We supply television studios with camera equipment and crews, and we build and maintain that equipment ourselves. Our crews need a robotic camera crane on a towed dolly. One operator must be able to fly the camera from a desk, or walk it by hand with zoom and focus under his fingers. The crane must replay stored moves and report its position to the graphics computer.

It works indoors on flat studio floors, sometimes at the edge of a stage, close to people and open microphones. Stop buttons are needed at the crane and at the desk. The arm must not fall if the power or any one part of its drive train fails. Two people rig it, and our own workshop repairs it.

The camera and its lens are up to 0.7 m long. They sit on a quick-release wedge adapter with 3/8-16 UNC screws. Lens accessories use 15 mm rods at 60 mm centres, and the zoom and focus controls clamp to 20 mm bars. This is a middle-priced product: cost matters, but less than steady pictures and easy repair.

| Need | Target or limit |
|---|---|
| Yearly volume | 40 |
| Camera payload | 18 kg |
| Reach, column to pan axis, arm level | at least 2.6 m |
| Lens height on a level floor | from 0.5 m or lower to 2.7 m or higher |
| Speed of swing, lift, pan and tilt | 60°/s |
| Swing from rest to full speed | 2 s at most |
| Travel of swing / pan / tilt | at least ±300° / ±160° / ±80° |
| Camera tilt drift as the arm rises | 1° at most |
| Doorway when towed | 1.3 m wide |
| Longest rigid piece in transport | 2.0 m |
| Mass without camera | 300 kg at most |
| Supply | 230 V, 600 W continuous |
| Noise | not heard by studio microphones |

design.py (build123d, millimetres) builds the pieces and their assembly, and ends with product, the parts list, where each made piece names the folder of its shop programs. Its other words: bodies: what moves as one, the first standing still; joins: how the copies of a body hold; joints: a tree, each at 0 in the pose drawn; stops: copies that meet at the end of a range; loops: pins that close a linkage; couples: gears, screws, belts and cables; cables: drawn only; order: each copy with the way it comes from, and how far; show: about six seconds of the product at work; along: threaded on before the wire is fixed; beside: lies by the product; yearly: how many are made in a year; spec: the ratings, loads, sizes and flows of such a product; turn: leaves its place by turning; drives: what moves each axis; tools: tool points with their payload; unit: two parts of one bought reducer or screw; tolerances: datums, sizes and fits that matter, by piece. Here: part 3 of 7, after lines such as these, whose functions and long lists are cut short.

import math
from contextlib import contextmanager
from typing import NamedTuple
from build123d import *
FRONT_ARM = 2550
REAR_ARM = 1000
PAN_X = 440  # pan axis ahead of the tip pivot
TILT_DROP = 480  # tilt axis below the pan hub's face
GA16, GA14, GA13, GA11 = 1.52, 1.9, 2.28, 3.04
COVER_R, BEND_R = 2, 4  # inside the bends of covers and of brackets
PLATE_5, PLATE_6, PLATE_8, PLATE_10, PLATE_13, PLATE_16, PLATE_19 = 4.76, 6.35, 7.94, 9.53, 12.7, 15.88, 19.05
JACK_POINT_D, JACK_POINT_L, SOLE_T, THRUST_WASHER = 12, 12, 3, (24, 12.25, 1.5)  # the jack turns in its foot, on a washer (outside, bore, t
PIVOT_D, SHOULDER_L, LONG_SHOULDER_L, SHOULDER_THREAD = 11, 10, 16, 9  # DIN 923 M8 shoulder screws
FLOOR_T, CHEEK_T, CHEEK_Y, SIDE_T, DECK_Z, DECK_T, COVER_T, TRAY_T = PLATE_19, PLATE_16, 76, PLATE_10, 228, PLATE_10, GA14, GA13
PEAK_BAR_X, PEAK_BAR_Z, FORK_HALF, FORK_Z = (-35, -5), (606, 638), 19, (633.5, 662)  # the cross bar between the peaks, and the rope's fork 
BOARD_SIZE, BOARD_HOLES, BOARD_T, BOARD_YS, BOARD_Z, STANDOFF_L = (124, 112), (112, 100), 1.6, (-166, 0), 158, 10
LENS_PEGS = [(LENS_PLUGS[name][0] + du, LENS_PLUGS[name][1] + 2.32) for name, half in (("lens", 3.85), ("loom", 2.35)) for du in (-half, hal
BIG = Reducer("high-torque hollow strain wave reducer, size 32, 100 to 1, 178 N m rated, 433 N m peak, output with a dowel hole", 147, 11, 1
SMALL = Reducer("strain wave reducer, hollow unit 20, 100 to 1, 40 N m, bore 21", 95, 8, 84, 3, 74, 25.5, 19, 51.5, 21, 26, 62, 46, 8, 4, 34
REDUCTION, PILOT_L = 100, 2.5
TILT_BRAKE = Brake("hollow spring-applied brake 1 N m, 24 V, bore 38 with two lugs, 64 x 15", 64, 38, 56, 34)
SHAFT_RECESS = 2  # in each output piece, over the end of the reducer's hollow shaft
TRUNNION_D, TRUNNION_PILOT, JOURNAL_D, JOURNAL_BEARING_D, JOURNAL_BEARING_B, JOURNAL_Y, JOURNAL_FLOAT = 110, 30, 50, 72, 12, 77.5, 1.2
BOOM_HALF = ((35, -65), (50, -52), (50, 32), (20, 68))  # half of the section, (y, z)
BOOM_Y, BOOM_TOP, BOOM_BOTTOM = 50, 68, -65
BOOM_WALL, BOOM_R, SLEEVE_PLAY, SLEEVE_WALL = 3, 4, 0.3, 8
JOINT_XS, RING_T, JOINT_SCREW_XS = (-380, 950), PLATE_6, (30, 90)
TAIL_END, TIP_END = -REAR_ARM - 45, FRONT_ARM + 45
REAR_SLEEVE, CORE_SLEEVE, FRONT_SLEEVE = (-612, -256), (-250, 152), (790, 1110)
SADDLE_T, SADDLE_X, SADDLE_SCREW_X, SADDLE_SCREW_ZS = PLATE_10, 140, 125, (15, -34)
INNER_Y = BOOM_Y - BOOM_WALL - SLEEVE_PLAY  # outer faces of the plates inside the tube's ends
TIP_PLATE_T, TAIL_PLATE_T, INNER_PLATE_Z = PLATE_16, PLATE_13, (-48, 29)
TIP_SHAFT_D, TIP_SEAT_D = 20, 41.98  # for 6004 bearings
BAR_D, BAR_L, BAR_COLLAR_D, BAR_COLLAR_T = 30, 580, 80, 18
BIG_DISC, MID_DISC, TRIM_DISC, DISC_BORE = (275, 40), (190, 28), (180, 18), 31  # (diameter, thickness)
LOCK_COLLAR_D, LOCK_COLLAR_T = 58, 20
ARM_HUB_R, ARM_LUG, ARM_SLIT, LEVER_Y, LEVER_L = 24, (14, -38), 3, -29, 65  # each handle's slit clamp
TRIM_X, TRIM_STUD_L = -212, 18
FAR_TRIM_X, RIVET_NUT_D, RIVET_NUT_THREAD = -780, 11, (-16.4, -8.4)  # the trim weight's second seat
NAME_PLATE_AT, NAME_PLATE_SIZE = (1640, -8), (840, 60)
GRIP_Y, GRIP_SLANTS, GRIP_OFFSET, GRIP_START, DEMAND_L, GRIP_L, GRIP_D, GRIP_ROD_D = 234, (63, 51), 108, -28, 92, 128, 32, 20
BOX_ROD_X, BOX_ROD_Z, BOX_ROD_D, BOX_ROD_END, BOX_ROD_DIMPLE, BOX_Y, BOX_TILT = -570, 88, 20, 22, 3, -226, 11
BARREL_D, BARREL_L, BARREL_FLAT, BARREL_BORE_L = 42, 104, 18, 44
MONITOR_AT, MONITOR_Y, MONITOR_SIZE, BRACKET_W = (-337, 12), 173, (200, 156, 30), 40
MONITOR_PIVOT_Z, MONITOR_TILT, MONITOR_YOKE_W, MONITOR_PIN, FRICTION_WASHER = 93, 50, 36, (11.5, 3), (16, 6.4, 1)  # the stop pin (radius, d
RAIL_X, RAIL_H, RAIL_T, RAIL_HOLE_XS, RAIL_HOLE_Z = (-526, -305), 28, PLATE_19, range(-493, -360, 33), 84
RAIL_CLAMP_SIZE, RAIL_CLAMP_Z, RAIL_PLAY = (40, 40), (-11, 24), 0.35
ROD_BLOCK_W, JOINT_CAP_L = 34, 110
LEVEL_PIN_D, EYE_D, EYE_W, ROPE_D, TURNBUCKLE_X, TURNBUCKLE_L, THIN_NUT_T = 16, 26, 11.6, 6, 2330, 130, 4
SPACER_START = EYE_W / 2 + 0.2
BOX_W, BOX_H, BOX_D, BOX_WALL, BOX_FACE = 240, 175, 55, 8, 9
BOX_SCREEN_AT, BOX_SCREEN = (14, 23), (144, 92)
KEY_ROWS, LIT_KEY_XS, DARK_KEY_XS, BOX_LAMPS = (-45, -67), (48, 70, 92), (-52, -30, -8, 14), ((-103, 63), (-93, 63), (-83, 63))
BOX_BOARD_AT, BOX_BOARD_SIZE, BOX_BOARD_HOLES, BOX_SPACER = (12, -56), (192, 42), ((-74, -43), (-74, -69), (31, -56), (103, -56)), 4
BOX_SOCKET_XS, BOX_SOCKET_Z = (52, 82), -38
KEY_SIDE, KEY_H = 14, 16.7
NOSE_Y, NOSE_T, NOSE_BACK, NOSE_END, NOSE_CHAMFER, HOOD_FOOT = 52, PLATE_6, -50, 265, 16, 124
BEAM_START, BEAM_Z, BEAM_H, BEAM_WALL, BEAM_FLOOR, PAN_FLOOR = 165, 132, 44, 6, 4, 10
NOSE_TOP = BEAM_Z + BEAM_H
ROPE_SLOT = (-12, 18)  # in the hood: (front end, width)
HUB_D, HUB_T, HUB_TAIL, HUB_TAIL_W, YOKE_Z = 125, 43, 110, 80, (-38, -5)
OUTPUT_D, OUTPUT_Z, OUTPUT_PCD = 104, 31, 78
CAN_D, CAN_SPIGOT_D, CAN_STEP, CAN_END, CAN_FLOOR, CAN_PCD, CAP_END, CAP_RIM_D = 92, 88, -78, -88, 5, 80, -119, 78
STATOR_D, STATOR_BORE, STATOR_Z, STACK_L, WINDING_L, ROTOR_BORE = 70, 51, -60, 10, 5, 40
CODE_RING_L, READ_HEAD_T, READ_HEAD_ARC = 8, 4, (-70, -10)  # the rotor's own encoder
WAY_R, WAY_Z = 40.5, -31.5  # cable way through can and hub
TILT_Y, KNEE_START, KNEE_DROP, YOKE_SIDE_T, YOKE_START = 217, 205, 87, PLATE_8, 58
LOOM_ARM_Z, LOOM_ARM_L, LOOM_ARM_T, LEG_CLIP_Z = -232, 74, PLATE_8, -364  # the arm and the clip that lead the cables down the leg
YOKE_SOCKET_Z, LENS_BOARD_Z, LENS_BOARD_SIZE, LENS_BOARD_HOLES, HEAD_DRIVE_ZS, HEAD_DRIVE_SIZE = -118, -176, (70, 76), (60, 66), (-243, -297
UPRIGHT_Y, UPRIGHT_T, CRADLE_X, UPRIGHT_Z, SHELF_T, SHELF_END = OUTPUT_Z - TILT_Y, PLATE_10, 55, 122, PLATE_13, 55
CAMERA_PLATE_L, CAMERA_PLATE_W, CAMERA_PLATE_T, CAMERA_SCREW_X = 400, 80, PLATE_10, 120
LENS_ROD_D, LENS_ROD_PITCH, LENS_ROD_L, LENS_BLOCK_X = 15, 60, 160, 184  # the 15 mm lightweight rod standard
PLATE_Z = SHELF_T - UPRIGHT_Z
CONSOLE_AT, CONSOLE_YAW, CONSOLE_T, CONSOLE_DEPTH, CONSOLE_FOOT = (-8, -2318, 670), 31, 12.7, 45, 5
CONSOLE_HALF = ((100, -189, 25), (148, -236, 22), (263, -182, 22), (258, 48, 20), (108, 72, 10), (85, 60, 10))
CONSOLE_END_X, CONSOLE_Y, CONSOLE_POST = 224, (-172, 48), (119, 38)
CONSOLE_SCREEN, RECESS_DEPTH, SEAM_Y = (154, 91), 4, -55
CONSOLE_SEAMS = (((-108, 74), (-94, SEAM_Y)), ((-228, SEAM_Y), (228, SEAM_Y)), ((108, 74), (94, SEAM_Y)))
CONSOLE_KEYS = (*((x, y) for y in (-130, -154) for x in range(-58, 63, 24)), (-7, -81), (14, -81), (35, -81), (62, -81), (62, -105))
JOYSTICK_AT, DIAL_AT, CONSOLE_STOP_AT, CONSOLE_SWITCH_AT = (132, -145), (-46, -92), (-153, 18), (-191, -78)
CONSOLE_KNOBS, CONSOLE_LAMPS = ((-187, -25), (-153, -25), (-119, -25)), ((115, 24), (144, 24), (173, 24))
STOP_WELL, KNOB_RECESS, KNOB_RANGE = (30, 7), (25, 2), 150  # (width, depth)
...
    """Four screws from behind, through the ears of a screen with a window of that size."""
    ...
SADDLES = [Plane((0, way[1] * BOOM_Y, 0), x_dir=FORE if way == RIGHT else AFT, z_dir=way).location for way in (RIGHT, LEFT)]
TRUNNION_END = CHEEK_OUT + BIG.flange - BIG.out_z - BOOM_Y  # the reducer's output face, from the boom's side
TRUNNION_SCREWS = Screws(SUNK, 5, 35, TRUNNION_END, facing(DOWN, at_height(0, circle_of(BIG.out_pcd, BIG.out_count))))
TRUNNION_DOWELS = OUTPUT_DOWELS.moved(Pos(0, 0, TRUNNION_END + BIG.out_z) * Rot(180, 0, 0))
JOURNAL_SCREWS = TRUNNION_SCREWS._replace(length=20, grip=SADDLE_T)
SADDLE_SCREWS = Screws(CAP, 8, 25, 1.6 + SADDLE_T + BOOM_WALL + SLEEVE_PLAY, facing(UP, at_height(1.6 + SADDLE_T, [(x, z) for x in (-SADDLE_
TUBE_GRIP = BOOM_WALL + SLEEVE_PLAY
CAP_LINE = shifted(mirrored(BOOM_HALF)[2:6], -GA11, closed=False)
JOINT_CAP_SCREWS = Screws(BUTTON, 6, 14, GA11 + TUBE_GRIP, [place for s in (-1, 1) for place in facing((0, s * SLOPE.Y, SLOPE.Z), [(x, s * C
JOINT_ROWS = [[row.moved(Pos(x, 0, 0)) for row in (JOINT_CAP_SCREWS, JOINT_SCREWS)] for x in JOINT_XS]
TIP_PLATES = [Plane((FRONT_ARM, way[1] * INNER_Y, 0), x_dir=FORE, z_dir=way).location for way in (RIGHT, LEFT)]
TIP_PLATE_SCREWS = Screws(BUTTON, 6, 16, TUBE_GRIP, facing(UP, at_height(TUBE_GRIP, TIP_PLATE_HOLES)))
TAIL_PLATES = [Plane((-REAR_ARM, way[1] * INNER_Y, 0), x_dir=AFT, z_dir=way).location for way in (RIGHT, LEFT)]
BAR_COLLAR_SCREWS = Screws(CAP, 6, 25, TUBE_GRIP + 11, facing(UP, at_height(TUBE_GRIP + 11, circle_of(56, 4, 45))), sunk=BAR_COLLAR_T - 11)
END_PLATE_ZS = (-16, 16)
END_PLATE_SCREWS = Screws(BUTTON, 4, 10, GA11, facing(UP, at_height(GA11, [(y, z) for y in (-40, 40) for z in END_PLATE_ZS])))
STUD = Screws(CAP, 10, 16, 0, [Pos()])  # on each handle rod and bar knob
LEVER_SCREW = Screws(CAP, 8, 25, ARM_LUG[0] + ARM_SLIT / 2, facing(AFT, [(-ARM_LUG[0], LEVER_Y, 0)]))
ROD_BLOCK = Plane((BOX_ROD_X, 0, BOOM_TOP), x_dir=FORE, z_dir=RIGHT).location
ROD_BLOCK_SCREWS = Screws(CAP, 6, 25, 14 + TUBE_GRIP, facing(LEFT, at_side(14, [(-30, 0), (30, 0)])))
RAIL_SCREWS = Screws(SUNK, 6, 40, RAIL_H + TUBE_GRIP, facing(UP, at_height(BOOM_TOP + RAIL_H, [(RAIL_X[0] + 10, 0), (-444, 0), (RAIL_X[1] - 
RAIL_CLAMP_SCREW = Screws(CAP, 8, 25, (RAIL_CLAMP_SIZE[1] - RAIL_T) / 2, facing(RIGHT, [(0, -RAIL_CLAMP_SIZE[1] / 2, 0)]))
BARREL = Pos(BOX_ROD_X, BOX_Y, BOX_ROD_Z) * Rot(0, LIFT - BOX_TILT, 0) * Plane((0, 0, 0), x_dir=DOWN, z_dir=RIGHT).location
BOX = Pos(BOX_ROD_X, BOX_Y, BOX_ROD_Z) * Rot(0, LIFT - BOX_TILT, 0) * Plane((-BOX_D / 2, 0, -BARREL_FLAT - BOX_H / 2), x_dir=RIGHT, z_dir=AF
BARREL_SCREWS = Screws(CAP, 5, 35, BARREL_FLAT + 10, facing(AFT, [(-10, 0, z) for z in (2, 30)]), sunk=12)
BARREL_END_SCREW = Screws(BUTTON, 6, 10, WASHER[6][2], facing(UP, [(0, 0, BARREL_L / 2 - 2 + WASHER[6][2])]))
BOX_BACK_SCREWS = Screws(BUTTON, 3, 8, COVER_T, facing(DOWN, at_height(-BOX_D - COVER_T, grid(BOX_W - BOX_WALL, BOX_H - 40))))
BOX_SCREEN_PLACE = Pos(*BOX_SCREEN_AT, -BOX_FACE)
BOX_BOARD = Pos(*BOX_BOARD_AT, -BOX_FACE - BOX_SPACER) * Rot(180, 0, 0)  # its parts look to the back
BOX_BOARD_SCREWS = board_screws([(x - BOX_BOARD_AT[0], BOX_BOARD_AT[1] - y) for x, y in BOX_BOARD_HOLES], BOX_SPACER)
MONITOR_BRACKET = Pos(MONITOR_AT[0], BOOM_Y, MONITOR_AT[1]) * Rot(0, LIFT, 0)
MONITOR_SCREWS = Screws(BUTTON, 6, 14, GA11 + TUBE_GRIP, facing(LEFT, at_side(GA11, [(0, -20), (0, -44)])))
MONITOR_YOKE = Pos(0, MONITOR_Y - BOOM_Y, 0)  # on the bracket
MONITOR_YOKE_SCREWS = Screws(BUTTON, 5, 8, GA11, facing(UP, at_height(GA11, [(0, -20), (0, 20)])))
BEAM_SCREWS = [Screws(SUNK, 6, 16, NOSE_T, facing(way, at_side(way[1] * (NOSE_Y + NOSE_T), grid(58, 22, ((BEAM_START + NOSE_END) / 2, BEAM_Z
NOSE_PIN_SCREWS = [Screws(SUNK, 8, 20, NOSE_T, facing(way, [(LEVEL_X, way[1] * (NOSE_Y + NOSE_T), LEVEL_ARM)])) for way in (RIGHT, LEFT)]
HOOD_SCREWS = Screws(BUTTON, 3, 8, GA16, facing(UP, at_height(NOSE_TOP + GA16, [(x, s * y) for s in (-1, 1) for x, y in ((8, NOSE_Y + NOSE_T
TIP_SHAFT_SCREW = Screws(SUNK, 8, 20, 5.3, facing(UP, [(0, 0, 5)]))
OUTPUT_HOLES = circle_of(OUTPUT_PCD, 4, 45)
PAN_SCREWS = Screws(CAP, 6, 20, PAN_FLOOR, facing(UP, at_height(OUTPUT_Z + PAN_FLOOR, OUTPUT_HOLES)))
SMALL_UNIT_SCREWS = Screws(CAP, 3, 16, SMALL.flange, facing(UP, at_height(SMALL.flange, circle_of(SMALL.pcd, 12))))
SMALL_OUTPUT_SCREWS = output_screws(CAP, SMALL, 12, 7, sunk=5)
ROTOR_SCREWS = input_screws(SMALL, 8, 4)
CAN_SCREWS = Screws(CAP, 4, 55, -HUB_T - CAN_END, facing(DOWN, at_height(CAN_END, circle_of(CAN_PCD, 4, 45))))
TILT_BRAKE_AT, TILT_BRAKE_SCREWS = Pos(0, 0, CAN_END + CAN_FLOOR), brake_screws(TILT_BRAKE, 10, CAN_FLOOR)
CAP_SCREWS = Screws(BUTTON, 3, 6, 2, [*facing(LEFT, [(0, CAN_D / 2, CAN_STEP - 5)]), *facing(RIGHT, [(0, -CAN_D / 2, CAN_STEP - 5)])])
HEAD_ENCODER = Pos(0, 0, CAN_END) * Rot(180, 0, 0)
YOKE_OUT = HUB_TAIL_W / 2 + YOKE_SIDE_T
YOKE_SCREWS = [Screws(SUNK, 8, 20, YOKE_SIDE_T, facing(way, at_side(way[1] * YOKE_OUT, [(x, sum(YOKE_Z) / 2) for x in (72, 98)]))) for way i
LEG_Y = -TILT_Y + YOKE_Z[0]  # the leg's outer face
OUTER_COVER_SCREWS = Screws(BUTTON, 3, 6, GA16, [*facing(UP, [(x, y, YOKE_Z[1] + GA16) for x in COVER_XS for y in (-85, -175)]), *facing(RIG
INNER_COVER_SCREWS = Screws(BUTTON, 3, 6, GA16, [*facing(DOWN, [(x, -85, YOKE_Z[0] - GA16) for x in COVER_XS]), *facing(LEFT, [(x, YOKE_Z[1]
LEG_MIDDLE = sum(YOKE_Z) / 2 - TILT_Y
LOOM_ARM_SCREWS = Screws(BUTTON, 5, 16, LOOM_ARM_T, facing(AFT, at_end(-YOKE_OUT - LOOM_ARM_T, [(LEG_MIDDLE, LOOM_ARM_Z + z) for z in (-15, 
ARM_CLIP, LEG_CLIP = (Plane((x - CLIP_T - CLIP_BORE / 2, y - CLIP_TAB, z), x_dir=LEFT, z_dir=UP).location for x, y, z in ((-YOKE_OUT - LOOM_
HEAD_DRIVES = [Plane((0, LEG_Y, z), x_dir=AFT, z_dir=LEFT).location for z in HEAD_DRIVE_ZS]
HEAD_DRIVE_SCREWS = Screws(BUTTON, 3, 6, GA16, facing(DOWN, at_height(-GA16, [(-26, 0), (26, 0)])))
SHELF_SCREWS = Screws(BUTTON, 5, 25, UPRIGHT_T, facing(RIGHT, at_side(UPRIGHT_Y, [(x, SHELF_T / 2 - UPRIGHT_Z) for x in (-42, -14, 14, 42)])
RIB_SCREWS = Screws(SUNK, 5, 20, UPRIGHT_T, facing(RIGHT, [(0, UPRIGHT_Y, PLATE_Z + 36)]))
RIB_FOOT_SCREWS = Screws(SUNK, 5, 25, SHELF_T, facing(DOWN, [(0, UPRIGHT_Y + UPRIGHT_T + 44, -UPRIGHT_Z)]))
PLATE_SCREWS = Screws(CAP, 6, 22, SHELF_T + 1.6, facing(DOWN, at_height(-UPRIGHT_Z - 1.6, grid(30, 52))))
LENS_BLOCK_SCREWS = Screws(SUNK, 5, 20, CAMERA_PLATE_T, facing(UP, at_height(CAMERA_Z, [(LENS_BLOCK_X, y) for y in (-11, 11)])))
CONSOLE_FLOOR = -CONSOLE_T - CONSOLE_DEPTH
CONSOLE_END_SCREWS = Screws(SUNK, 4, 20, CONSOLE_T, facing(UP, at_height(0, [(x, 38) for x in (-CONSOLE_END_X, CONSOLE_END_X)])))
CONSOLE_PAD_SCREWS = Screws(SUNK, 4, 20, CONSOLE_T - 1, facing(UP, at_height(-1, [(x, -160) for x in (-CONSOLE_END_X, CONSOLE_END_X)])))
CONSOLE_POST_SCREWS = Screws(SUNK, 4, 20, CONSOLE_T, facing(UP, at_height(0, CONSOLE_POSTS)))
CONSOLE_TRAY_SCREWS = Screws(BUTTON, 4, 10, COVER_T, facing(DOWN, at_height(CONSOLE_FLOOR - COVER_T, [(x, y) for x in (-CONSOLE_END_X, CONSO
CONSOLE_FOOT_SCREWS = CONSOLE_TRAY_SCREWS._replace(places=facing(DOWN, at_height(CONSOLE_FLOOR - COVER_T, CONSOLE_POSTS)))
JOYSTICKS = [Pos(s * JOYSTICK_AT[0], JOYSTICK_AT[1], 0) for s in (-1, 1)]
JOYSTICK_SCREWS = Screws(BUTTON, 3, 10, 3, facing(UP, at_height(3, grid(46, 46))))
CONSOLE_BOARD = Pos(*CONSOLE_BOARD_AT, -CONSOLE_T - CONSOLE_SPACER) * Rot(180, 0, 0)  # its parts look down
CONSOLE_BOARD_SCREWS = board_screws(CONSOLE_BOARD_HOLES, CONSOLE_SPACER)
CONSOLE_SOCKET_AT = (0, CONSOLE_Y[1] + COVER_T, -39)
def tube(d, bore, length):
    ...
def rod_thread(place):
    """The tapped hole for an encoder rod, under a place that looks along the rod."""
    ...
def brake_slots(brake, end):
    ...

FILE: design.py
def make_driven_trunnion():
    end, floor = TRUNNION_END, TRUNNION_END - SHAFT_RECESS
    with BuildPart() as trunnion:
        revolve(turned((0, 2), (TRUNNION_PILOT - 0.03, 2, 1), (TRUNNION_PILOT - 0.03, SADDLE_T), (TRUNNION_D, SADDLE_T, 1), (TRUNNION_D, end + PILOT_L), (BIG.out_d + 0.05, end + PILOT_L), (BIG.out_d + 0.05, end), (BIG.shaft + 4, end), (BIG.shaft + 4, floor), (0, floor)), Axis.Z)
        clearance(TRUNNION_SCREWS)
        sliding_holes(TRUNNION_DOWELS)
        tapped(rod_thread(Pos(0, 0, floor)))
    return trunnion.part


def make_idle_trunnion():
    face, shoulder = CHEEK_Y - BOOM_Y - 2, JOURNAL_Y - BOOM_Y
    with BuildPart() as trunnion:
        revolve(turned((20, 2), (TRUNNION_PILOT - 0.03, 2, 1), (TRUNNION_PILOT - 0.03, SADDLE_T), (TRUNNION_D, SADDLE_T, 1), (TRUNNION_D, face, 1), (56, face), (56, shoulder), (JOURNAL_D + 0.02, shoulder), (JOURNAL_D + 0.02, shoulder + JOURNAL_BEARING_B, 0.8), (20, shoulder + JOURNAL_BEARING_B)), Axis.Z)
        tapped(JOURNAL_SCREWS, through=face - SADDLE_T)
    return trunnion.part


def boom_corners(inset=0):
    """The boom's eight-sided section, so far inside its skin."""
    return [(*p, max(BOOM_R - inset, 1)) for p in shifted(mirrored(BOOM_HALF), inset)]


def boom_length(x0, x1, inset, wall):
    with BuildPart() as length:
        extrude(outline(boom_corners(inset), across(x0)), x1 - x0, FORE)
        extrude(outline(boom_corners(inset + wall), across(x0)), x1 - x0, FORE, mode=CUT)
    return length.part


def trim_thread():
    return Screws(CAP, 8, TRIM_STUD_L, TUBE_GRIP, [Pos(TRIM_X, 0, BOOM_TOP)])


def make_rear_tube():
    with BuildPart() as length:
        add(boom_length(TAIL_END, JOINT_XS[0] - RING_T / 2, 0, BOOM_WALL))
        clearance(*JOINT_ROWS[0], RAIL_SCREWS, ROD_BLOCK_SCREWS.moved(ROD_BLOCK), *(BAR_COLLAR_SCREWS.moved(place) for place in TAIL_PLATES))
        holes(BAR_D + 2, 2 * BOOM_Y, LEFT, [(-REAR_ARM, -BOOM_Y, 0)])
        holes(RIVET_NUT_D, BOOM_WALL, DOWN, [(FAR_TRIM_X, 0, BOOM_TOP)])
    return length.part


def make_centre_tube():
    with BuildPart() as length:
        add(boom_length(JOINT_XS[0] + RING_T / 2, JOINT_XS[1] - RING_T / 2, 0, BOOM_WALL))
        clearance(*JOINT_ROWS[0], *JOINT_ROWS[1], RAIL_SCREWS, trim_thread(), MONITOR_SCREWS.moved(MONITOR_BRACKET), *(SADDLE_SCREWS.moved(place) for place in SADDLES))
    return length.part


def make_front_tube():
    with BuildPart() as length:
        add(boom_length(JOINT_XS[1] + RING_T / 2, TIP_END, 0, BOOM_WALL))
        clearance(*JOINT_ROWS[1], *(place_tip_screws(k) for k in (0, 1)))
        holes(28, 2 * BOOM_Y, LEFT, [(FRONT_ARM, -BOOM_Y, 0)])
    return length.part


def make_name_plate():
    with BuildPart() as plate:
        extrude(window(NAME_PLATE_SIZE, radius=3), GA16, UP)
    return plate.part


def place_tip_screws(k):
    return TIP_PLATE_SCREWS.moved(TIP_PLATES[k])


def sleeve(span, *rows):
    """A thick extrusion inside the tubes that takes their screws"""
    with BuildPart() as length:
        add(boom_length(*span, TUBE_GRIP, SLEEVE_WALL))
        tapped(*rows, through=SLEEVE_WALL + 1)
    return length.part


def make_rear_sleeve():
    return sleeve(REAR_SLEEVE, *JOINT_ROWS[0], RAIL_SCREWS, ROD_BLOCK_SCREWS.moved(ROD_BLOCK), MONITOR_SCREWS.moved(MONITOR_BRACKET))


def make_core_sleeve():
    return sleeve(CORE_SLEEVE, trim_thread(), *(SADDLE_SCREWS.moved(place) for place in SADDLES))


def make_front_sleeve():
    return sleeve(FRONT_SLEEVE, *JOINT_ROWS[1])


def make_joint_ring():
    return boom_length(-RING_T / 2, RING_T / 2, 0, BOOM_WALL)  # no wider than the laser cuts a 3 mm rim


def joint_cap_line():
    (y0, z0), (y1, z1) = CAP_LINE[:2]
    return mirrored([(y0 + (y1 - y0) * 0.08, z0 + (z1 - z0) * 0.08), (y1, z1)])


def make_joint_cap():
    with BuildPart() as cap:
        extrude(strip(joint_cap_line(), GA11, BOOM_R, across(-JOINT_CAP_L / 2)), JOINT_CAP_L, FORE)
        clearance(JOINT_CAP_SCREWS)
    return cap.part


def make_boom_end_plate():
    with BuildPart() as plate:
        extrude(outline(boom_corners()), GA11, UP)
        clearance(END_PLATE_SCREWS)
    return plate.part


def end_threads():
    """The end plate's two screws in a plate that lies inside the tube."""
    return END_PLATE_SCREWS._replace(places=facing(FORE, [(TIP_END - FRONT_ARM + GA11, z, 40 - INNER_Y) for z in END_PLATE_ZS]))


def make_tip_plate():
    high = INNER_PLATE_Z[1]
    with BuildPart() as plate:
        extrude(panel(-172, TIP_END - FRONT_ARM, -high, high, 3), TIP_PLATE_T, DOWN)
        extrude(slot((-84, 0), (-48, 0), 30), TIP_PLATE_T, DOWN, mode=CUT)
        seat(TIP_SEAT_D, 12, DOWN, (0, 0, 0))
        holes(36, TIP_PLATE_T, DOWN, [(0, 0, 0)])
        tapped(TIP_PLATE_SCREWS, through=TIP_PLATE_T)
        tapped(end_threads())
    return plate.part


def make_tail_plate():
    high = INNER_PLATE_Z[1]
    with BuildPart() as plate:
        extrude(window((2 * (-REAR_ARM - TAIL_END), 2 * high), radius=3), TAIL_PLATE_T, DOWN)
        holes(BAR_D + 1, TAIL_PLATE_T, DOWN, [(0, 0, 0)])
        tapped(BAR_COLLAR_SCREWS, through=TAIL_PLATE_T)
        tapped(end_threads())
    return plate.part


def make_weight_bar():
    with BuildPart() as bar:
        revolve(turned((0, -BAR_L / 2), (BAR_D, -BAR_L / 2, 1), (BAR_D, BAR_L / 2, 1), (0, BAR_L / 2)), Axis.Z)
        tapped(*(STUD.moved(Rot(turn, 0, 0) * Pos(0, 0, BAR_L / 2)) for turn in (0, 180)))
    return bar.part


def make_bar_collar():
    z = TUBE_GRIP
    with BuildPart() as collar:
        revolve(turned((BAR_D + 0.1, z, 0.5), (BAR_COLLAR_D, z, 0.5), (BAR_COLLAR_D, z + BAR_COLLAR_T, 0.5), (BAR_D + 0.1, z + BAR_COLLAR_T, 0.5)), Axis.Z)
        clearance(BAR_COLLAR_SCREWS)
        holes(8, BAR_COLLAR_D / 2, FORE, [(0, 0, z + BAR_COLLAR_T / 2)])
    return collar.part


def make_lock_collar():
    with BuildPart() as collar:
        revolve(turned((BAR_D + 0.3, 0, 0.5), (LOCK_COLLAR_D, 0, 1), (LOCK_COLLAR_D, LOCK_COLLAR_T, 1), (BAR_D + 0.3, LOCK_COLLAR_T, 0.5)), Axis.Z)
        holes(8, LOCK_COLLAR_D / 2, AFT, [(0, 0, LOCK_COLLAR_T / 2)])
    return collar.part


def stud_corners():
    """A turned stud under z = 0, with the relief for its thread."""
    return [(0, -STUD.length), (STUD.d, -STUD.length, 1), (STUD.d, -3), (7.8, -3), (7.8, 0)]


def make_bar_knob():
    with BuildPart() as knob:
        revolve(turned(*stud_corners(), (56, 0, 2), (56, 10, 2), (0, 10)), Axis.Z)
    return knob.part


def disc_corners(d, t, bore=DISC_BORE):
    """A weight's half section: hub and rim, with a dished web between them and a crowned edge."""
    r, dish = d / 2, t / 16
    top = [(r, t / 2), (r - 2, t, 0.3 * t), (r - 0.2 * r, t, 4), (r - 0.2 * r - 2 * dish, t - dish, 4), (32 + 2 * dish, t - dish, 4), (32, t, 4), (bore / 2, t)]
    return [*top, *((p[0], t - p[1], *p[2:]) for p in top[:0:-1])]


def weight_disc(d, t):
    with BuildPart() as disc:
        revolve(outline(disc_corners(d, t), Plane.XZ), Axis.Z)
    return disc.part


def make_large_weight():
    return weight_disc(*BIG_DISC)


def make_medium_weight():
    return weight_disc(*MID_DISC)


def make_trim_weight():
    return weight_disc(*TRIM_DISC)


def make_trim_peg():
    t = TRIM_DISC[1]
    with BuildPart() as peg:
        revolve(turned((0, -TRIM_STUD_L), (8, -TRIM_STUD_L, 0.8), (8, -2), (6.2, -2), (6.2, 1), (BAR_D, 1, 1), (BAR_D, t), (52, t), (52, t + 6, 2), (0, t + 6)), Axis.Z)
    return peg.part


def make_handle_arm():
    """x runs along the grip, and y from the weight bar to the grip's axis."""
    with BuildPart() as arm:
        r, (half, end), plane = ARM_HUB_R, ARM_LUG, level(-PLATE_19 / 2)
        extrude(outline([(-r, -r, r - 2), (r, -r, r - 2), (r, 20, 20), (GRIP_START, 58, 20), (GRIP_START, GRIP_OFFSET + 14, 4), (GRIP_START - 28, GRIP_OFFSET + 14, 8), (GRIP_START - 28, 44, 20), (-r, 10, 20)], plane), PLATE_19, UP)
        extrude(panel(-half, half, end, 0, 2, plane), PLATE_19, UP)
        holes(BAR_D + 0.1, PLATE_19, UP, [(0, 0, -PLATE_19 / 2)])
        block(-ARM_SLIT / 2, ARM_SLIT / 2, end, 0, -PLATE_19, PLATE_19, CUT)
        clearance(LEVER_SCREW)
        tapped(LEVER_SCREW, through=half)
        tapped(STUD._replace(places=facing(FORE, [(GRIP_START, GRIP_OFFSET, 0)])))
    return arm.part


def make_handle_rod():
    length = DEMAND_L + GRIP_L - 4
    with BuildPart() as rod:
        revolve(turned(*stud_corners(), (GRIP_ROD_D, 0), (GRIP_ROD_D, length, 1), (0, length)), Axis.Z)
    return rod.part


def make_rod_block():
    """y is its height over the boom, and z runs along the rod."""
    y = BOX_ROD_Z - BOOM_TOP
    with BuildPart() as mount:
        extrude(outline(mirrored([(40, 0), (40, 14, 3), (17, 14, 7), (17, y + 20, 11)]), level(-ROD_BLOCK_W / 2)), ROD_BLOCK_W, UP)
        holes(BOX_ROD_D + 0.1, ROD_BLOCK_W, UP, [(0, y, -ROD_BLOCK_W / 2)])
        holes(6, 20, LEFT, [(0, y, 0)])
        clearance(ROD_BLOCK_SCREWS)
    return mount.part


def make_top_rail():
    """Bridges the joint cap and ties the rear tube to the centre tube; clamps are screwed to its row of holes."""
    (back, front), top, relief = RAIL_X, BOOM_TOP + RAIL_H, BOOM_TOP + GA11 + 1
    start, end = (JOINT_XS[0] + s * (JOINT_CAP_L / 2 + 1) for s in (-1, 1))
    with BuildPart() as rail:
        extrude(outline([(back, BOOM_TOP), (start, BOOM_TOP), (start, relief), (end, relief), (end, BOOM_TOP), (front, BOOM_TOP), (front, top, 2), (back, top, 2)], side(-RAIL_T / 2)), RAIL_T, LEFT)
        holes(RAIL_CLAMP_SCREW.d, RAIL_T, LEFT, [(x, -RAIL_T / 2, RAIL_HOLE_Z) for x in RAIL_HOLE_XS])
        clearance(RAIL_SCREWS)
    return rail.part


def make_rail_clamp():
    """Sits astride the rail, and takes an accessory on its top; the star knob draws its right leg against the rail."""
    (length, _), (low, high) = RAIL_CLAMP_SIZE, RAIL_CLAMP_Z
    with BuildPart() as clamp:
        extrude(window(RAIL_CLAMP_SIZE, radius=3, plane=level(low)), high - low, UP)
        block(-length, length, -RAIL_T / 2, RAIL_T / 2 + RAIL_PLAY, low, BOOM_TOP + RAIL_H + RAIL_PLAY - RAIL_HOLE_Z, CUT)
        clearance(RAIL_CLAMP_SCREW)
        holes(6, high, DOWN, [(x, 0, high) for x in (-10, 10)])
    return clamp.part


def make_box_rod():
    with BuildPart() as rod:
        length = BOX_ROD_END - BOX_Y - BARREL_L / 2 + BARREL_BORE_L
        revolve(turned((0, 0), (BOX_ROD_D, 0, 1), (BOX_ROD_D, length, 1), (0, length)), Axis.Z)
        holes(6.2, BOX_ROD_DIMPLE, RIGHT, [(0, BOX_ROD_D / 2, BOX_ROD_END)])  # takes the wing screw's tip
    return rod.part


def make_box_barrel():
    half = BARREL_L / 2
    with BuildPart() as barrel:
        revolve(turned((0, BARREL_BORE_L - half), (BOX_ROD_D + 0.1, BARREL_BORE_L - half), (BOX_ROD_D + 0.1, -half, 0.5), (BARREL_D, -half, 1.5), (BARREL_D, half, 1.5), (24, half), (24, half - 2), (0, half - 2)), Axis.Z)
        block(BARREL_FLAT, BARREL_D, -BARREL_D, BARREL_D, -BARREL_L, BARREL_L, CUT)
        clearance(BARREL_SCREWS)
        tapped(BARREL_END_SCREW)
        holes(6, BARREL_D / 2, AFT, [(0, 0, -28)])
    return barrel.part


def key_windows(points):
    with BuildSketch() as windows:
        with Locations(*points):
            RectangleRounded(KEY_SIDE + 1, KEY_SIDE + 1, 3)
    return windows.sketch


def make_control_box_shell():
    with BuildPart() as shell:
        extrude(window((BOX_W, BOX_H), radius=5), BOX_D, DOWN)
        extrude(window((BOX_W - 2 * BOX_WALL, BOX_H - 2 * BOX_WALL), radius=10, plane=level(-BOX_FACE)), BOX_D, DOWN, mode=CUT)
        extrude(window(BOX_SCREEN, BOX_SCREEN_AT, 4), BOX_FACE, DOWN, mode=CUT)
        extrude(key_windows([(x, y) for x in LIT_KEY_XS for y in KEY_ROWS]), BOX_FACE, DOWN, mode=CUT)
        holes(13, BOX_FACE, DOWN, [(x, y, 0) for x in DARK_KEY_XS for y in KEY_ROWS])
        holes(5.1, BOX_FACE, DOWN, at_height(0, BOX_LAMPS))
        holes(PANEL_THREAD, BOX_WALL, LEFT, [(x, -BOX_H / 2, BOX_SOCKET_Z) for x in BOX_SOCKET_XS])
        tapped(BARREL_SCREWS.moved(BARREL).within(BOX), through=BOX_WALL)
        tapped(BOX_BACK_SCREWS, screen_screws(BOX_SCREEN).moved(BOX_SCREEN_PLACE), BOX_BOARD_SCREWS.moved(BOX_BOARD))
    return shell.part


def make_control_box_back():
    with BuildPart() as back:
        extrude(window((BOX_W, BOX_H), radius=5, plane=level(-BOX_D)), COVER_T, DOWN)
        clearance(BOX_BACK_SCREWS)
    return back.part


def bracket_line():
    return [(MONITOR_Y - BOOM_Y + 30, 0), (0, 0), (0, -54)]


def make_monitor_bracket():
    with BuildPart() as bracket:
        extrude(strip(bracket_line(), GA11, BEND_R, across(-BRACKET_W / 2)), BRACKET_W, FORE)
        clearance(MONITOR_SCREWS)
        tapped(MONITOR_YOKE_SCREWS.moved(MONITOR_YOKE), through=GA11)
    return bracket.part


def monitor_yoke_line():
    half = MONITOR_SIZE[0] / 2 + FRICTION_WASHER[2] + GA11
    return mirrored([(-half, MONITOR_PIVOT_Z + MONITOR_YOKE_W / 2), (-half, 0)])


def monitor_arm():
    """An arm of the yoke from the side; the monitor's pin in its slot ends the tilt."""
    (radius, pin), play = MONITOR_PIN, 0.4
    sweep = MONITOR_TILT - math.degrees(play / 2 / radius)
    with BuildSketch() as arm:
        SlotCenterPoint((0, 0), (0, MONITOR_PIVOT_Z), MONITOR_YOKE_W)
        SlotArc(CenterArc((0, MONITOR_PIVOT_Z), radius, 270 - sweep, 2 * sweep, mode=Mode.PRIVATE), pin + play, mode=CUT)
    return arm.sketch


def make_monitor_yoke():
    with BuildPart() as yoke:
        extrude(strip(monitor_yoke_line(), GA11, BEND_R, across(-MONITOR_YOKE_W / 2)), MONITOR_YOKE_W, FORE)
        extrude(side(0) * monitor_arm(), MONITOR_SIZE[0], both=True, mode=Mode.INTERSECT)
        holes(6.3, 2 * MONITOR_SIZE[0], LEFT, [(0, -MONITOR_SIZE[0], MONITOR_PIVOT_Z)])
        clearance(MONITOR_YOKE_SCREWS)
    return yoke.part


# ---------------------------------------------------------------- levelling and nose


def level_pin(half):
    revolve(turned((0, -half), (LEVEL_PIN_D, -half, 0.5), (LEVEL_PIN_D, half, 0.5), (0, half)), Axis.Z)


def make_peak_pin():
    with BuildPart() as pin:
        level_pin(FORK_HALF)
    return pin.part


def make_nose_pin():
    with BuildPart() as pin:
        level_pin(NOSE_Y)
        tapped(NOSE_PIN_SCREWS[0]._replace(places=[Rot(turn, 0, 0) * Pos(0, 0, NOSE_Y + NOSE_T) for turn in (0, 180)]))
    return pin.part


def make_peak_bar():
    """Ties the two peaks together, behind the pivot so that the raised boom clears it; the rope's eye lies in the fork on top."""
    (back, front), (x, z) = PEAK_BAR_X, PEAK_PIN
    with BuildPart() as bar:
        block(back, front, -CHEEK_Y, CHEEK_Y, *PEAK_BAR_Z)
        extrude(panel(back, front, -FORK_HALF, FORK_HALF, 3, level(PEAK_BAR_Z[1])), FORK_Z[1] - PEAK_BAR_Z[1], UP)
        block(back, front, -SPACER_START, SPACER_START, *FORK_Z, CUT)
        holes(LEVEL_PIN_D + 0.1, 2 * FORK_HALF, LEFT, [(x, -FORK_HALF, z)])
        holes(4, x - back, FORE, [(back, (FORK_HALF + SPACER_START) / 2, z)])  # for the pin's set screw
        tapped(*PEAK_SCREWS)
    return bar.part


def make_nose_spacer():
    return tube(22, LEVEL_PIN_D + 0.5, NOSE_Y - SPACER_START)


def make_tip_shaft():
    half = NOSE_Y + NOSE_T - 0.3
    with BuildPart() as shaft:
        revolve(turned((0, -half), (TIP_SHAFT_D, -half, 1), (TIP_SHAFT_D, half, 1), (0, half)), Axis.Z)
        tapped(*(TIP_SHAFT_SCREW.moved(Rot(turn, 0, 0) * Pos(0, 0, NOSE_Y + NOSE_T)) for turn in (0, 180)))
    return shaft.part


def make_tip_inner_spacer():
    return tube(26, 21, 2 * (INNER_Y - 12))


def make_tip_outer_spacer():
    return tube(26, 21, NOSE_Y - INNER_Y)


def make_tip_shaft_cap():
    with BuildPart() as cap:
        revolve(turned((0, 0), (36, 0), (36, 5, 1), (0, 5)), Axis.Z)
        clearance(TIP_SHAFT_SCREW)
    return cap.part


def hood_line():
    return [(NOSE_BACK, HOOD_FOOT), (NOSE_BACK, NOSE_TOP - NOSE_CHAMFER), (NOSE_BACK + NOSE_CHAMFER, NOSE_TOP), (PAN_X + NOSE_Y, NOSE_TOP)]


def nose_plate(k):
    y, (_, shoulder, crown, _) = NOSE_Y if k else -NOSE_Y - NOSE_T, hood_line()
    with BuildPart() as plate:
        extrude(outline([(NOSE_BACK + 0.5, -34, 30), (34, -34, 24), (48, 8, 20), (205, BEAM_Z, 20), (NOSE_END, BEAM_Z, 3), (NOSE_END, NOSE_TOP, 2), (crown[0] + 0.5, crown[1], 3), (shoulder[0] + 0.5, shoulder[1], 3)], side(y)), NOSE_T, LEFT)
        extrude(outline([(56, 98, 5), (56, 48, 5), (120, 98, 4)], side(y)), NOSE_T, LEFT, mode=CUT)
        holes(TIP_SHAFT_D + 0.1, NOSE_T, LEFT, [(0, y, 0)])
        clearance(BEAM_SCREWS[k], NOSE_PIN_SCREWS[k])
        tapped(HOOD_SCREWS)
    return plate.part


def make_right_nose_plate():
    return nose_plate(0)


def make_left_nose_plate():
    return nose_plate(1)


def make_nose_beam():
    """A box, hollowed from above and closed by the hood; the head hangs from the well in its round end."""
    inner, thick = NOSE_Y - BEAM_WALL, 11
    with BuildPart() as beam:
        extrude(outline([(BEAM_START, -NOSE_Y, 2), (PAN_X + NOSE_Y, -NOSE_Y, NOSE_Y - 1), (PAN_X + NOSE_Y, NOSE_Y, NOSE_Y - 1), (BEAM_START, NOSE_Y, 2)], level(BEAM_Z)), BEAM_H, UP)
        for x0, x1, half in ((BEAM_START + 5, NOSE_END - 5, NOSE_Y - thick), (NOSE_END, PAN_X - NOSE_Y, inner)):  # pockets
            extrude(panel(x0, x1, -half, half, 11, level(NOSE_TOP)), BEAM_H - BEAM_FLOOR, DOWN, mode=CUT)
        holes(2 * inner, BEAM_H - PAN_FLOOR, DOWN, [(PAN_X, 0, NOSE_TOP)])
        clearance(PAN_SCREWS.moved(PAN_OUTPUT * PAN_UNIT))
        tapped(*BEAM_SCREWS, through=thick)
        tapped(HOOD_SCREWS)
    return beam.part


def hood_plan():
    """The hood from above: as wide as the side plates, then as the beam."""
    wide, end = NOSE_Y + NOSE_T, PAN_X + NOSE_Y
    return outline([(x, y, r) for y, x, r in mirrored([(wide, 3 * NOSE_BACK, 0), (wide, NOSE_END, 3), (NOSE_Y, NOSE_END + NOSE_T, 3), (NOSE_Y, end, NOSE_Y - 1)])])


def make_nose_hood():
    wide = NOSE_Y + NOSE_T
    with BuildPart() as hood:
        extrude(strip(hood_line(), GA16, COVER_R, side(-wide)), 2 * wide, LEFT)
        extrude(hood_plan(), 2 * NOSE_TOP, UP, mode=Mode.INTERSECT)
        block(2 * NOSE_BACK, ROPE_SLOT[0], -ROPE_SLOT[1] / 2, ROPE_SLOT[1] / 2, 0, 2 * NOSE_TOP, CUT)
        clearance(HOOD_SCREWS)
    return hood.part


# ---------------------------------------------------------------- pan and tilt joints, yoke and cradle


def make_output_flange():
    face, floor = SMALL.out_z, SMALL.out_z + SHAFT_RECESS
    with BuildPart() as flange:
        revolve(turned((SMALL.od + 2, 1), (OUTPUT_D, 1, 0.5), (OUTPUT_D, OUTPUT_Z, 1), (0, OUTPUT_Z), (0, floor), (SMALL.recess, floor), (SMALL.recess, face, 0.3), (SMALL.od + 2, face)), Axis.Z)
        clearance(SMALL_OUTPUT_SCREWS)
        tapped(PAN_SCREWS, through=OUTPUT_Z - 1)
        holes(8, OUTPUT_Z, UP, [(0, 0, floor)])  # for the encoder rod
    return flange.part


def make_centring_ring():
    return tube(SMALL.recess - 0.02, SMALL.shaft + 1, SMALL.rise + SHAFT_RECESS - 0.1)  # centres the output flange on the reducer


def make_joint_hub():
    with BuildPart() as hub:
        pegs(HUB_D, HUB_T, DOWN, [(0, 0, 0)])
        with BuildSketch(level(YOKE_Z[0])) as tail:
            Circle(HUB_D / 2)
            Rectangle(HUB_TAIL, HUB_TAIL_W, align=(Align.MIN, Align.CENTER))
            fillet([v for v in tail.vertices() if 0 < v.X < HUB_D / 2 and abs(v.Y) > 1], 7)
        extrude(amount=YOKE_Z[1] - YOKE_Z[0])
        seat(SMALL.body, HUB_T, DOWN, (0, 0, 0))
        holes(10, HUB_TAIL, FORE, [(0, 0, WAY_Z)])  # cable way
        holes(5.5, HUB_T + WAY_Z, UP, [(WAY_R + 1, 0, -HUB_T)])
        tapped(SMALL_UNIT_SCREWS, CAN_SCREWS, *YOKE_SCREWS)
    return hub.part


def make_motor_can():
    wall = CAN_END + CAN_FLOOR
    with BuildPart() as can:
        revolve(turned((STATOR_D + 0.04, 3 - HUB_T, 0.4), (SMALL.body - 0.04, 3 - HUB_T, 0.4), (SMALL.body - 0.04, -HUB_T), (CAN_D, -HUB_T, 0.4), (CAN_D, CAN_STEP), (CAN_SPIGOT_D - 0.1, CAN_STEP), (CAN_SPIGOT_D - 0.1, CAN_END, 0.4),
                       (20, CAN_END), (20, wall), (66.5, wall), (66.5, STATOR_Z), (STATOR_D + 0.04, STATOR_Z)), Axis.Z)
        clearance(CAN_SCREWS, TILT_BRAKE_SCREWS.moved(TILT_BRAKE_AT))
        holes(5, -HUB_T - CAN_END, UP, [(WAY_R, 0, CAN_END)])
        holes(6, CAN_FLOOR, UP, [(29.5, 0, CAN_END)])  # the brake's leads
        tapped(ENCODER_SCREWS.moved(HEAD_ENCODER), through=CAN_FLOOR)
        tapped(CAP_SCREWS)
    return can.part

def make_motor_cap():
    with BuildPart() as cap:
        revolve(turned((CAN_SPIGOT_D, CAN_STEP, 0.4), (CAN_D, CAN_STEP), (CAN_D, CAP_END, 1.5), (CAP_RIM_D, CAP_END), (CAP_RIM_D, CAP_END + 1), (0, CAP_END + 1), (0, CAP_END + 3), (CAN_SPIGOT_D, CAP_END + 3)), Axis.Z)
        clearance(CAP_SCREWS._replace(grip=3))
    return cap.part


def make_rotor_hub():
    face, shoulder, end, neck = SMALL.in_z, STATOR_Z + STACK_L + 1 + CODE_RING_L, CAN_END + CAN_FLOOR + 4, TILT_BRAKE.bore - 0.2
    with BuildPart() as hub:
        revolve(turned((SMALL.in_d + 0.03, face + 3, 0.4), (44, face + 3, 0.4), (44, shoulder), (ROTOR_BORE - 0.04, shoulder), (ROTOR_BORE - 0.04, STATOR_Z - 3, 0.4), (neck, STATOR_Z - 3), (neck, end, 0.8),
                       (TILT_BRAKE.hub_bore, end), (TILT_BRAKE.hub_bore, face - 4), (SMALL.bore, face - 4), (SMALL.bore, face), (SMALL.in_d + 0.03, face)), Axis.Z)
        brake_slots(TILT_BRAKE, end)
        clearance(ROTOR_SCREWS)
    return hub.part


def yoke_lines():
    """The yoke's outer and inner edges in (y, z), from the pan hub round the knee to the tilt hub."""
    end = YOKE_START - TILT_DROP
    outer = [(-YOKE_START, YOKE_Z[1]), (-KNEE_START, YOKE_Z[1]), (LEG_Y, YOKE_Z[1] - KNEE_DROP), (LEG_Y, end)]
    return outer, shifted(outer, YOKE_Z[1] - YOKE_Z[0], closed=False)


def yoke_side(k):
    (a, b, c, d), (e, f, g, h) = yoke_lines()
    x = HUB_TAIL_W / 2 if k else -YOKE_OUT
    with BuildPart() as plate:
        extrude(outline([a, (*b, COVER_R), (*c, COVER_R), d, h, (*g, COVER_R + GA16), (*f, COVER_R + GA16), e], across(x)), YOKE_SIDE_T, FORE)
        holes(PANEL_THREAD, YOKE_SIDE_T, FORE, [(x, sum(YOKE_Z) / 2 - TILT_Y, YOKE_SOCKET_Z)])
        clearance(*(row.moved(unit) for row in YOKE_SCREWS for unit in (PAN_UNIT, TILT_UNIT)))
        tapped(OUTER_COVER_SCREWS, INNER_COVER_SCREWS)
        tapped(LOOM_ARM_SCREWS, CLIP_SCREW.moved(LEG_CLIP), through=YOKE_SIDE_T)
    return plate.part


def make_rear_yoke_side():
    return yoke_side(0)


def make_front_yoke_side():
    return yoke_side(1)


def make_loom_arm():
    """Holds the slack loop of the pan joint away from the leg."""
    half = [(25, 13, 6), (25, -13, 6), (9, -30, 12), (9, -LOOM_ARM_L - 10, 8)]
    with BuildPart() as arm:
        extrude(outline([(LEG_MIDDLE + y, LOOM_ARM_Z + z, r) for z, y, r in mirrored(half)], across(-YOKE_OUT)), LOOM_ARM_T, AFT)
        clearance(LOOM_ARM_SCREWS)
        tapped(CLIP_SCREW.moved(ARM_CLIP), through=LOOM_ARM_T)
    return arm.part


def cover_line(edge):
    """A yoke cover follows an edge, and stops short of the round hubs."""
    a, b, c, d = edge
    return [(a[0] - 6, a[1]), b, c, (d[0], d[1] + 6)]


def make_outer_yoke_cover():
    with BuildPart() as cover:
        extrude(strip(cover_line(yoke_lines()[0])[::-1], GA16, COVER_R, across(-YOKE_OUT)), 2 * YOKE_OUT, FORE)
        clearance(OUTER_COVER_SCREWS, *(HEAD_DRIVE_SCREWS.moved(place) for place in HEAD_DRIVES))
        holes(4.2, GA16, RIGHT, at_side(LEG_Y, grid(*LENS_BOARD_HOLES, (0, LENS_BOARD_Z))))
    return cover.part


def make_inner_yoke_cover():
    with BuildPart() as cover:
        extrude(strip(cover_line(yoke_lines()[1]), GA16, COVER_R, across(-YOKE_OUT)), 2 * YOKE_OUT, FORE)
        clearance(INNER_COVER_SCREWS)
    return cover.part


def make_cradle_upright():
    x = OUTPUT_HOLES[0][0]
    with BuildPart() as plate:
        extrude(outline(mirrored([(CRADLE_X, -UPRIGHT_Z, 2), (CRADLE_X, 40, 30), (40, UPRIGHT_Z, 16)]), side(UPRIGHT_Y)), UPRIGHT_T, LEFT)
        for s in (-1, 1):  # slots, to bring the camera's weight onto the tilt axis
            extrude(slot((s * x, -52), (s * x, 84), 7, side(UPRIGHT_Y)), UPRIGHT_T, LEFT, mode=CUT)
        clearance(SHELF_SCREWS, RIB_SCREWS)
    return plate.part


def make_cradle_shelf():
    start = UPRIGHT_Y + UPRIGHT_T
    with BuildPart() as shelf:
        extrude(outline([(-CRADLE_X, start), (CRADLE_X, start), (CRADLE_X, SHELF_END, 10), (-CRADLE_X, SHELF_END, 10)], level(-UPRIGHT_Z)), SHELF_T, UP)
        for y in (-26, 26):  # slots, to balance the camera lengthwise
            extrude(slot((-40, y), (40, y), 7, level(-UPRIGHT_Z)), SHELF_T, UP, mode=CUT)
        extrude(window((76, 46), (0, -78), 10, level(-UPRIGHT_Z)), SHELF_T, UP, mode=CUT)
        tapped(SHELF_SCREWS)
        clearance(RIB_FOOT_SCREWS)
    return shelf.part


def make_cradle_rib():
    y = UPRIGHT_Y + UPRIGHT_T
    with BuildPart() as rib:
        extrude(outline([(y, PLATE_Z), (y + 64, PLATE_Z), (y + 64, PLATE_Z + 14, 4), (y + 20, PLATE_Z + 52, 4), (y, PLATE_Z + 52)], across(-PLATE_10 / 2)), PLATE_10, FORE)
        tapped(RIB_SCREWS, RIB_FOOT_SCREWS)
    return rib.part


def make_camera_plate():
    with BuildPart() as plate:
        extrude(window((CAMERA_PLATE_L, CAMERA_PLATE_W), radius=8, plane=level(PLATE_Z)), CAMERA_PLATE_T, UP)
        for s in (-1, 1):  # slots for 3/8-16 UNC camera screws
            extrude(slot((s * 76, 0), (s * 156, 0), 10, level(PLATE_Z)), CAMERA_PLATE_T, UP, mode=CUT)
        tapped(PLATE_SCREWS, through=CAMERA_PLATE_T)
        clearance(LENS_BLOCK_SCREWS)
    return plate.part


def make_lens_rod_block():
    with BuildPart() as clamp:
        extrude(outline(mirrored([(46, PLATE_Z - 34, 8), (46, PLATE_Z, 3)]), across(LENS_BLOCK_X - PLATE_19 / 2)), PLATE_19, FORE)
        for y in (-LENS_ROD_PITCH / 2, LENS_ROD_PITCH / 2):
            holes(LENS_ROD_D + 0.1, PLATE_19, FORE, [(LENS_BLOCK_X - PLATE_19 / 2, y, PLATE_Z - 17)])
            holes(5, 17, DOWN, [(LENS_BLOCK_X, y, PLATE_Z - 17)])
        tapped(LENS_BLOCK_SCREWS)
    return clamp.part


def make_lens_rod():
    with BuildPart() as rod:
        revolve(turned((0, 0), (LENS_ROD_D, 0, 0.8), (LENS_ROD_D, LENS_ROD_L, 0.8), (0, LENS_ROD_L)), Axis.Z)
    return rod.part


# ---------------------------------------------------------------- console


def pad_corners(play=0):
    """The right palm pad: it fills the console's front corner round the joystick."""
    corners = [(119, -188), (150, -225), (252, -177), (219, -119), (175, -119), (175, -188)]
    return [(*p, r) for p, r in zip(shifted(corners, play), (4, 14, 14, 10, 4, 43))]


def make_console_top():
    with BuildPart() as top:
        extrude(outline(mirrored(CONSOLE_HALF)), CONSOLE_T, DOWN)
        extrude(window(CONSOLE_SCREEN, radius=4), CONSOLE_T, DOWN, mode=CUT)
        for s in (-1, 1):
            extrude(slot((s * 243, -10), (s * 248, -118), 13), CONSOLE_T, DOWN, mode=CUT)  # carrying slots
            extrude(outline([(s * x, y, r) for x, y, r in pad_corners()]), 1, DOWN, mode=CUT)
        for start, end in CONSOLE_SEAMS:
            extrude(slot(start, end, 2), 1, DOWN, mode=CUT)
        extrude(Sketch([panel(*edges, 4).face() for edges in KEY_RECESSES]), RECESS_DEPTH, DOWN, mode=CUT)
        holes(*STOP_WELL, DOWN, [(*CONSOLE_STOP_AT, 0)])
        extrude(slot(CONSOLE_KNOBS[0], CONSOLE_KNOBS[-1], KNOB_RECESS[0]), KNOB_RECESS[1], DOWN, mode=CUT)
        extrude(key_windows(CONSOLE_KEYS), CONSOLE_T, DOWN, mode=CUT)
        holes(PANEL_THREAD, CONSOLE_T, DOWN, at_height(0, [CONSOLE_STOP_AT, CONSOLE_SWITCH_AT]))
        holes(8, CONSOLE_T, DOWN, at_height(0, [*CONSOLE_KNOBS, DIAL_AT]))
        holes(5.1, CONSOLE_T, DOWN, at_height(0, CONSOLE_LAMPS))
        holes(8.5, 3, DOWN, at_height(0, CONSOLE_LAMPS))
        for place in JOYSTICKS:
            holes(43, CONSOLE_T, DOWN, [place.position])
            tapped(JOYSTICK_SCREWS.moved(place), through=CONSOLE_T)
        clearance(CONSOLE_END_SCREWS, CONSOLE_PAD_SCREWS, CONSOLE_POST_SCREWS)
        tapped(screen_screws(CONSOLE_SCREEN).moved(Pos(0, 0, -CONSOLE_T)), CONSOLE_BOARD_SCREWS.moved(CONSOLE_BOARD))
    return top.part


def make_palm_pad():
    with BuildPart() as pad:
        extrude(outline(pad_corners(0.5), level(-1)), 2, UP)
    return pad.part


def make_console_end():
    frame = Pos(CONSOLE_END_X, 0, 0)
    with BuildPart() as end:
        extrude(outline([(CONSOLE_Y[0], CONSOLE_FLOOR, 2), (CONSOLE_Y[1], CONSOLE_FLOOR, 2), (CONSOLE_Y[1], -CONSOLE_T), (CONSOLE_Y[0], -CONSOLE_T)], across(-PLATE_10 / 2)), PLATE_10, FORE)
        tapped(*(row.within(frame) for row in (CONSOLE_END_SCREWS, CONSOLE_PAD_SCREWS, CONSOLE_TRAY_SCREWS)))
    return end.part


def tray_line():
    rim = -CONSOLE_T - 0.3
    return [(CONSOLE_Y[1], rim), (CONSOLE_Y[1], CONSOLE_FLOOR), (CONSOLE_Y[0], CONSOLE_FLOOR), (CONSOLE_Y[0], rim)]


def make_console_tray():
    half = CONSOLE_END_X + PLATE_10 / 2
    with BuildPart() as tray:
        extrude(strip(tray_line(), COVER_T, COVER_R, across(-half)), 2 * half, FORE)
        clearance(CONSOLE_TRAY_SCREWS, CONSOLE_FOOT_SCREWS)
        holes(PANEL_THREAD + 0.3, COVER_T, RIGHT, [CONSOLE_SOCKET_AT])
    return tray.part


def make_dial():
    with BuildPart() as dial:
        revolve(turned((6, 0, 0.3), (31, 0, 0.5), (31, 18, 1), (0, 18), (0, 12), (6, 12)), Axis.Z)
    return dial.part


# ---------------------------------------------------------------- circuit boards


def board(size, mounting, radius=3, peg_d=0, peg_holes=()):
    with BuildPart() as card:
        extrude(window(size, radius=radius), BOARD_T, UP)
        holes(3.2, BOARD_T, UP, at_height(0, mounting))
        if peg_holes:
            holes(peg_d, BOARD_T, UP, at_height(0, peg_holes))
    return card.part


def make_control_board():
    return board(BOARD_SIZE, grid(*BOARD_HOLES))


def make_power_board():
    return board(BOARD_SIZE, grid(*BOARD_HOLES))


def make_lens_board():
    return board(LENS_BOARD_SIZE, grid(*LENS_BOARD_HOLES), peg_d=3, peg_holes=LENS_PEGS)


def make_box_key_board():
    return board(BOX_BOARD_SIZE, [tuple(place.position)[:2] for place in BOX_BOARD_SCREWS.places], 6)


def make_console_board():
    u, v = DIAL_AT[0] - CONSOLE_BOARD_AT[0], CONSOLE_BOARD_AT[1] - DIAL_AT[1]
    return board(CONSOLE_BOARD_SIZE, CONSOLE_BOARD_HOLES, peg_d=2.6, peg_holes=[(u - 0.25, v + dv) for dv in (-5.6, 5.6)])  # with holes for the lugs of an EC11 encoder


# ---------------------------------------------------------------- standard parts


def socket(across_flats, top, depth):
    with BuildSketch(level(top)) as key:
        RegularPolygon(across_flats / 2, 6, major_radius=False)
    extrude(key.sketch, depth, DOWN, mode=CUT)


def hexagon(across_flats, z, height):
    with BuildSketch(level(z)) as flats:
        RegularPolygon(across_flats / 2, 6, major_radius=False)
    extrude(flats.sketch, height, UP)


def make_screw(kind, d, length):
    shank = [(0, -length), (d, -length, 0.1 * d)]
    with BuildPart() as screw:
        if kind == CAP:
            revolve(turned(*shank, (d, 0), (CAP_HEAD[d], 0), (CAP_HEAD[d], d, 0.1 * d), (0, d)), Axis.Z)
            socket(HEX_KEY[d], d, 0.55 * d)
        elif kind == BUTTON:
            head = BUTTON_HEAD[d]
            revolve(turned(*shank, (d, 0), (head, 0), (head, 0.08 * d), (0.85 * head, 0.3 * d), (0.5 * head, 0.55 * d), (0, 0.55 * d)), Axis.Z)
            socket(SMALL_KEY[d], 0.55 * d, 0.35 * d)
        elif kind == SUNK:
            revolve(turned(*shank, (d, -0.62 * d), (2.24 * d, 0), (0, 0)), Axis.Z)
            socket(SMALL_KEY[d], 0, 0.4 * d)
        elif kind == HEX:
            revolve(turned(*shank, (d, 0), (0, 0)), Axis.Z)
            hexagon(HEXAGON[d][0], 0, HEXAGON[d][1])
        else:
            revolve(turned(*shank, (d, 0), (0, 0)), Axis.Z)
            socket(d / 2, 0, 0.4 * length)
    return screw.part


def make_lock_nut(d):
    flats, _, height, overall = HEXAGON[d]
    with BuildPart() as nut:
        hexagon(flats, 0, height)
        pegs(0.9 * flats, overall, UP, [(0, 0, 0)])
        holes(d, overall, UP, [(0, 0, 0)])
    return nut.part


def make_thin_nut(d, flats, height):
    with BuildPart() as nut:
        hexagon(flats, 0, height)
        holes(d, height, UP, [(0, 0, 0)])
    return nut.part


def make_rivet_nut():
    """As set, with its neck folded behind the tube's wall."""
    (end, start), fold = RIVET_NUT_THREAD, -BOOM_WALL - 1.5
    with BuildPart() as nut:
        revolve(turned((9, 0.6), (12, 0.6), (12, 0), (RIVET_NUT_D, 0), (RIVET_NUT_D, -BOOM_WALL), (15, -BOOM_WALL), (15, fold), (RIVET_NUT_D, fold), (RIVET_NUT_D, end, 0.4), (8, end), (8, start), (9, start)), Axis.Z)
    return nut.part


def make_washer(d):
    bore, outside, thickness = WASHER[d]
    return tube(outside, bore, thickness)


def make_thrust_washer():
    return tube(*THRUST_WASHER)


def make_diamond_pin(row):
    """Round and m6 where it is pressed in; the rest is e8, and ground away to two lands, so that it bears along y only."""
    r, land, head = row.d / 2, row.d / 6, row.length - row.depth
    with BuildPart() as pin:
        revolve(turned((0, 0), (row.d - 0.03, 0, 0.5), (row.d - 0.03, head), (row.d + 0.01, head), (row.d + 0.01, row.length, 0.5), (0, row.length)), Axis.Z)
        for s in (-1, 1):
            extrude(outline([(s * land, r), (s * 0.85 * r, 0), (s * land, -r), (s * land, -2 * r), (s * 2 * r, 0), (s * land, 2 * r)]), head, UP, mode=CUT)
    return pin.part


def make_dowel(d, length):
    with BuildPart() as pin:
        revolve(turned((0, 0), (d + 0.01, 0, 0.5), (d + 0.01, length, 0.5), (0, length)), Axis.Z)
    return pin.part


def make_shoulder_screw(length):
    top = length + 3.8
    with BuildPart() as screw:
        revolve(turned((0, -SHOULDER_THREAD), (8, -SHOULDER_THREAD, 0.8), (8, 0), (PIVOT_D - 0.03, 0), (PIVOT_D - 0.03, length), (16, length), (16, top, 0.6), (0, top)), Axis.Z)
        block(-8, 8, -1, 1, top - 1.9, top, CUT)
    return screw.part


def make_wing_screw(d, length):
    with BuildPart() as screw:
        revolve(turned((0, -length), (d, -length, 0.1 * d), (d, 0), (2 * d, 0), (1.6 * d, 1.3 * d), (0, 1.3 * d)), Axis.Z)
        extrude(outline(mirrored([(0.6 * d, 0.2 * d), (3.6 * d, 1.2 * d, 0.5 * d), (3.2 * d, 2.8 * d, 0.5 * d), (0.6 * d, 1.2 * d)]), side(-0.25 * d)), 0.5 * d, LEFT)
    return screw.part


def make_star_knob(d):
    """DIN 6336, with a stud."""
    stud, length, neck, top = RAIL_CLAMP_SCREW.d, RAIL_CLAMP_SCREW.length, round(0.35 * d), round(0.65 * d)
    with BuildPart() as knob:
        revolve(turned((0, -length), (stud, -length, 0.8), (stud, 0), (0.4 * d, 0), (0.45 * d, neck), (d, neck, 2), (d, top, 3), (0.45 * d, top), (0.4 * d, top - 1.5), (0, top - 1.5)), Axis.Z)
        holes(0.3 * d, top - neck, UP, at_height(neck, circle_of(1.04 * d, 7)))
    return knob.part


def make_monitor_knob():
    with BuildPart() as knob:
        revolve(turned((0, -12), (6, -12, 0.6), (6, 0), (18, 0), (18, 2), (32, 2, 1), (32, 10), (20, 16), (0, 16)), Axis.Z)
        holes(5, 14, UP, at_height(2, circle_of(34, 12)))
    return knob.part
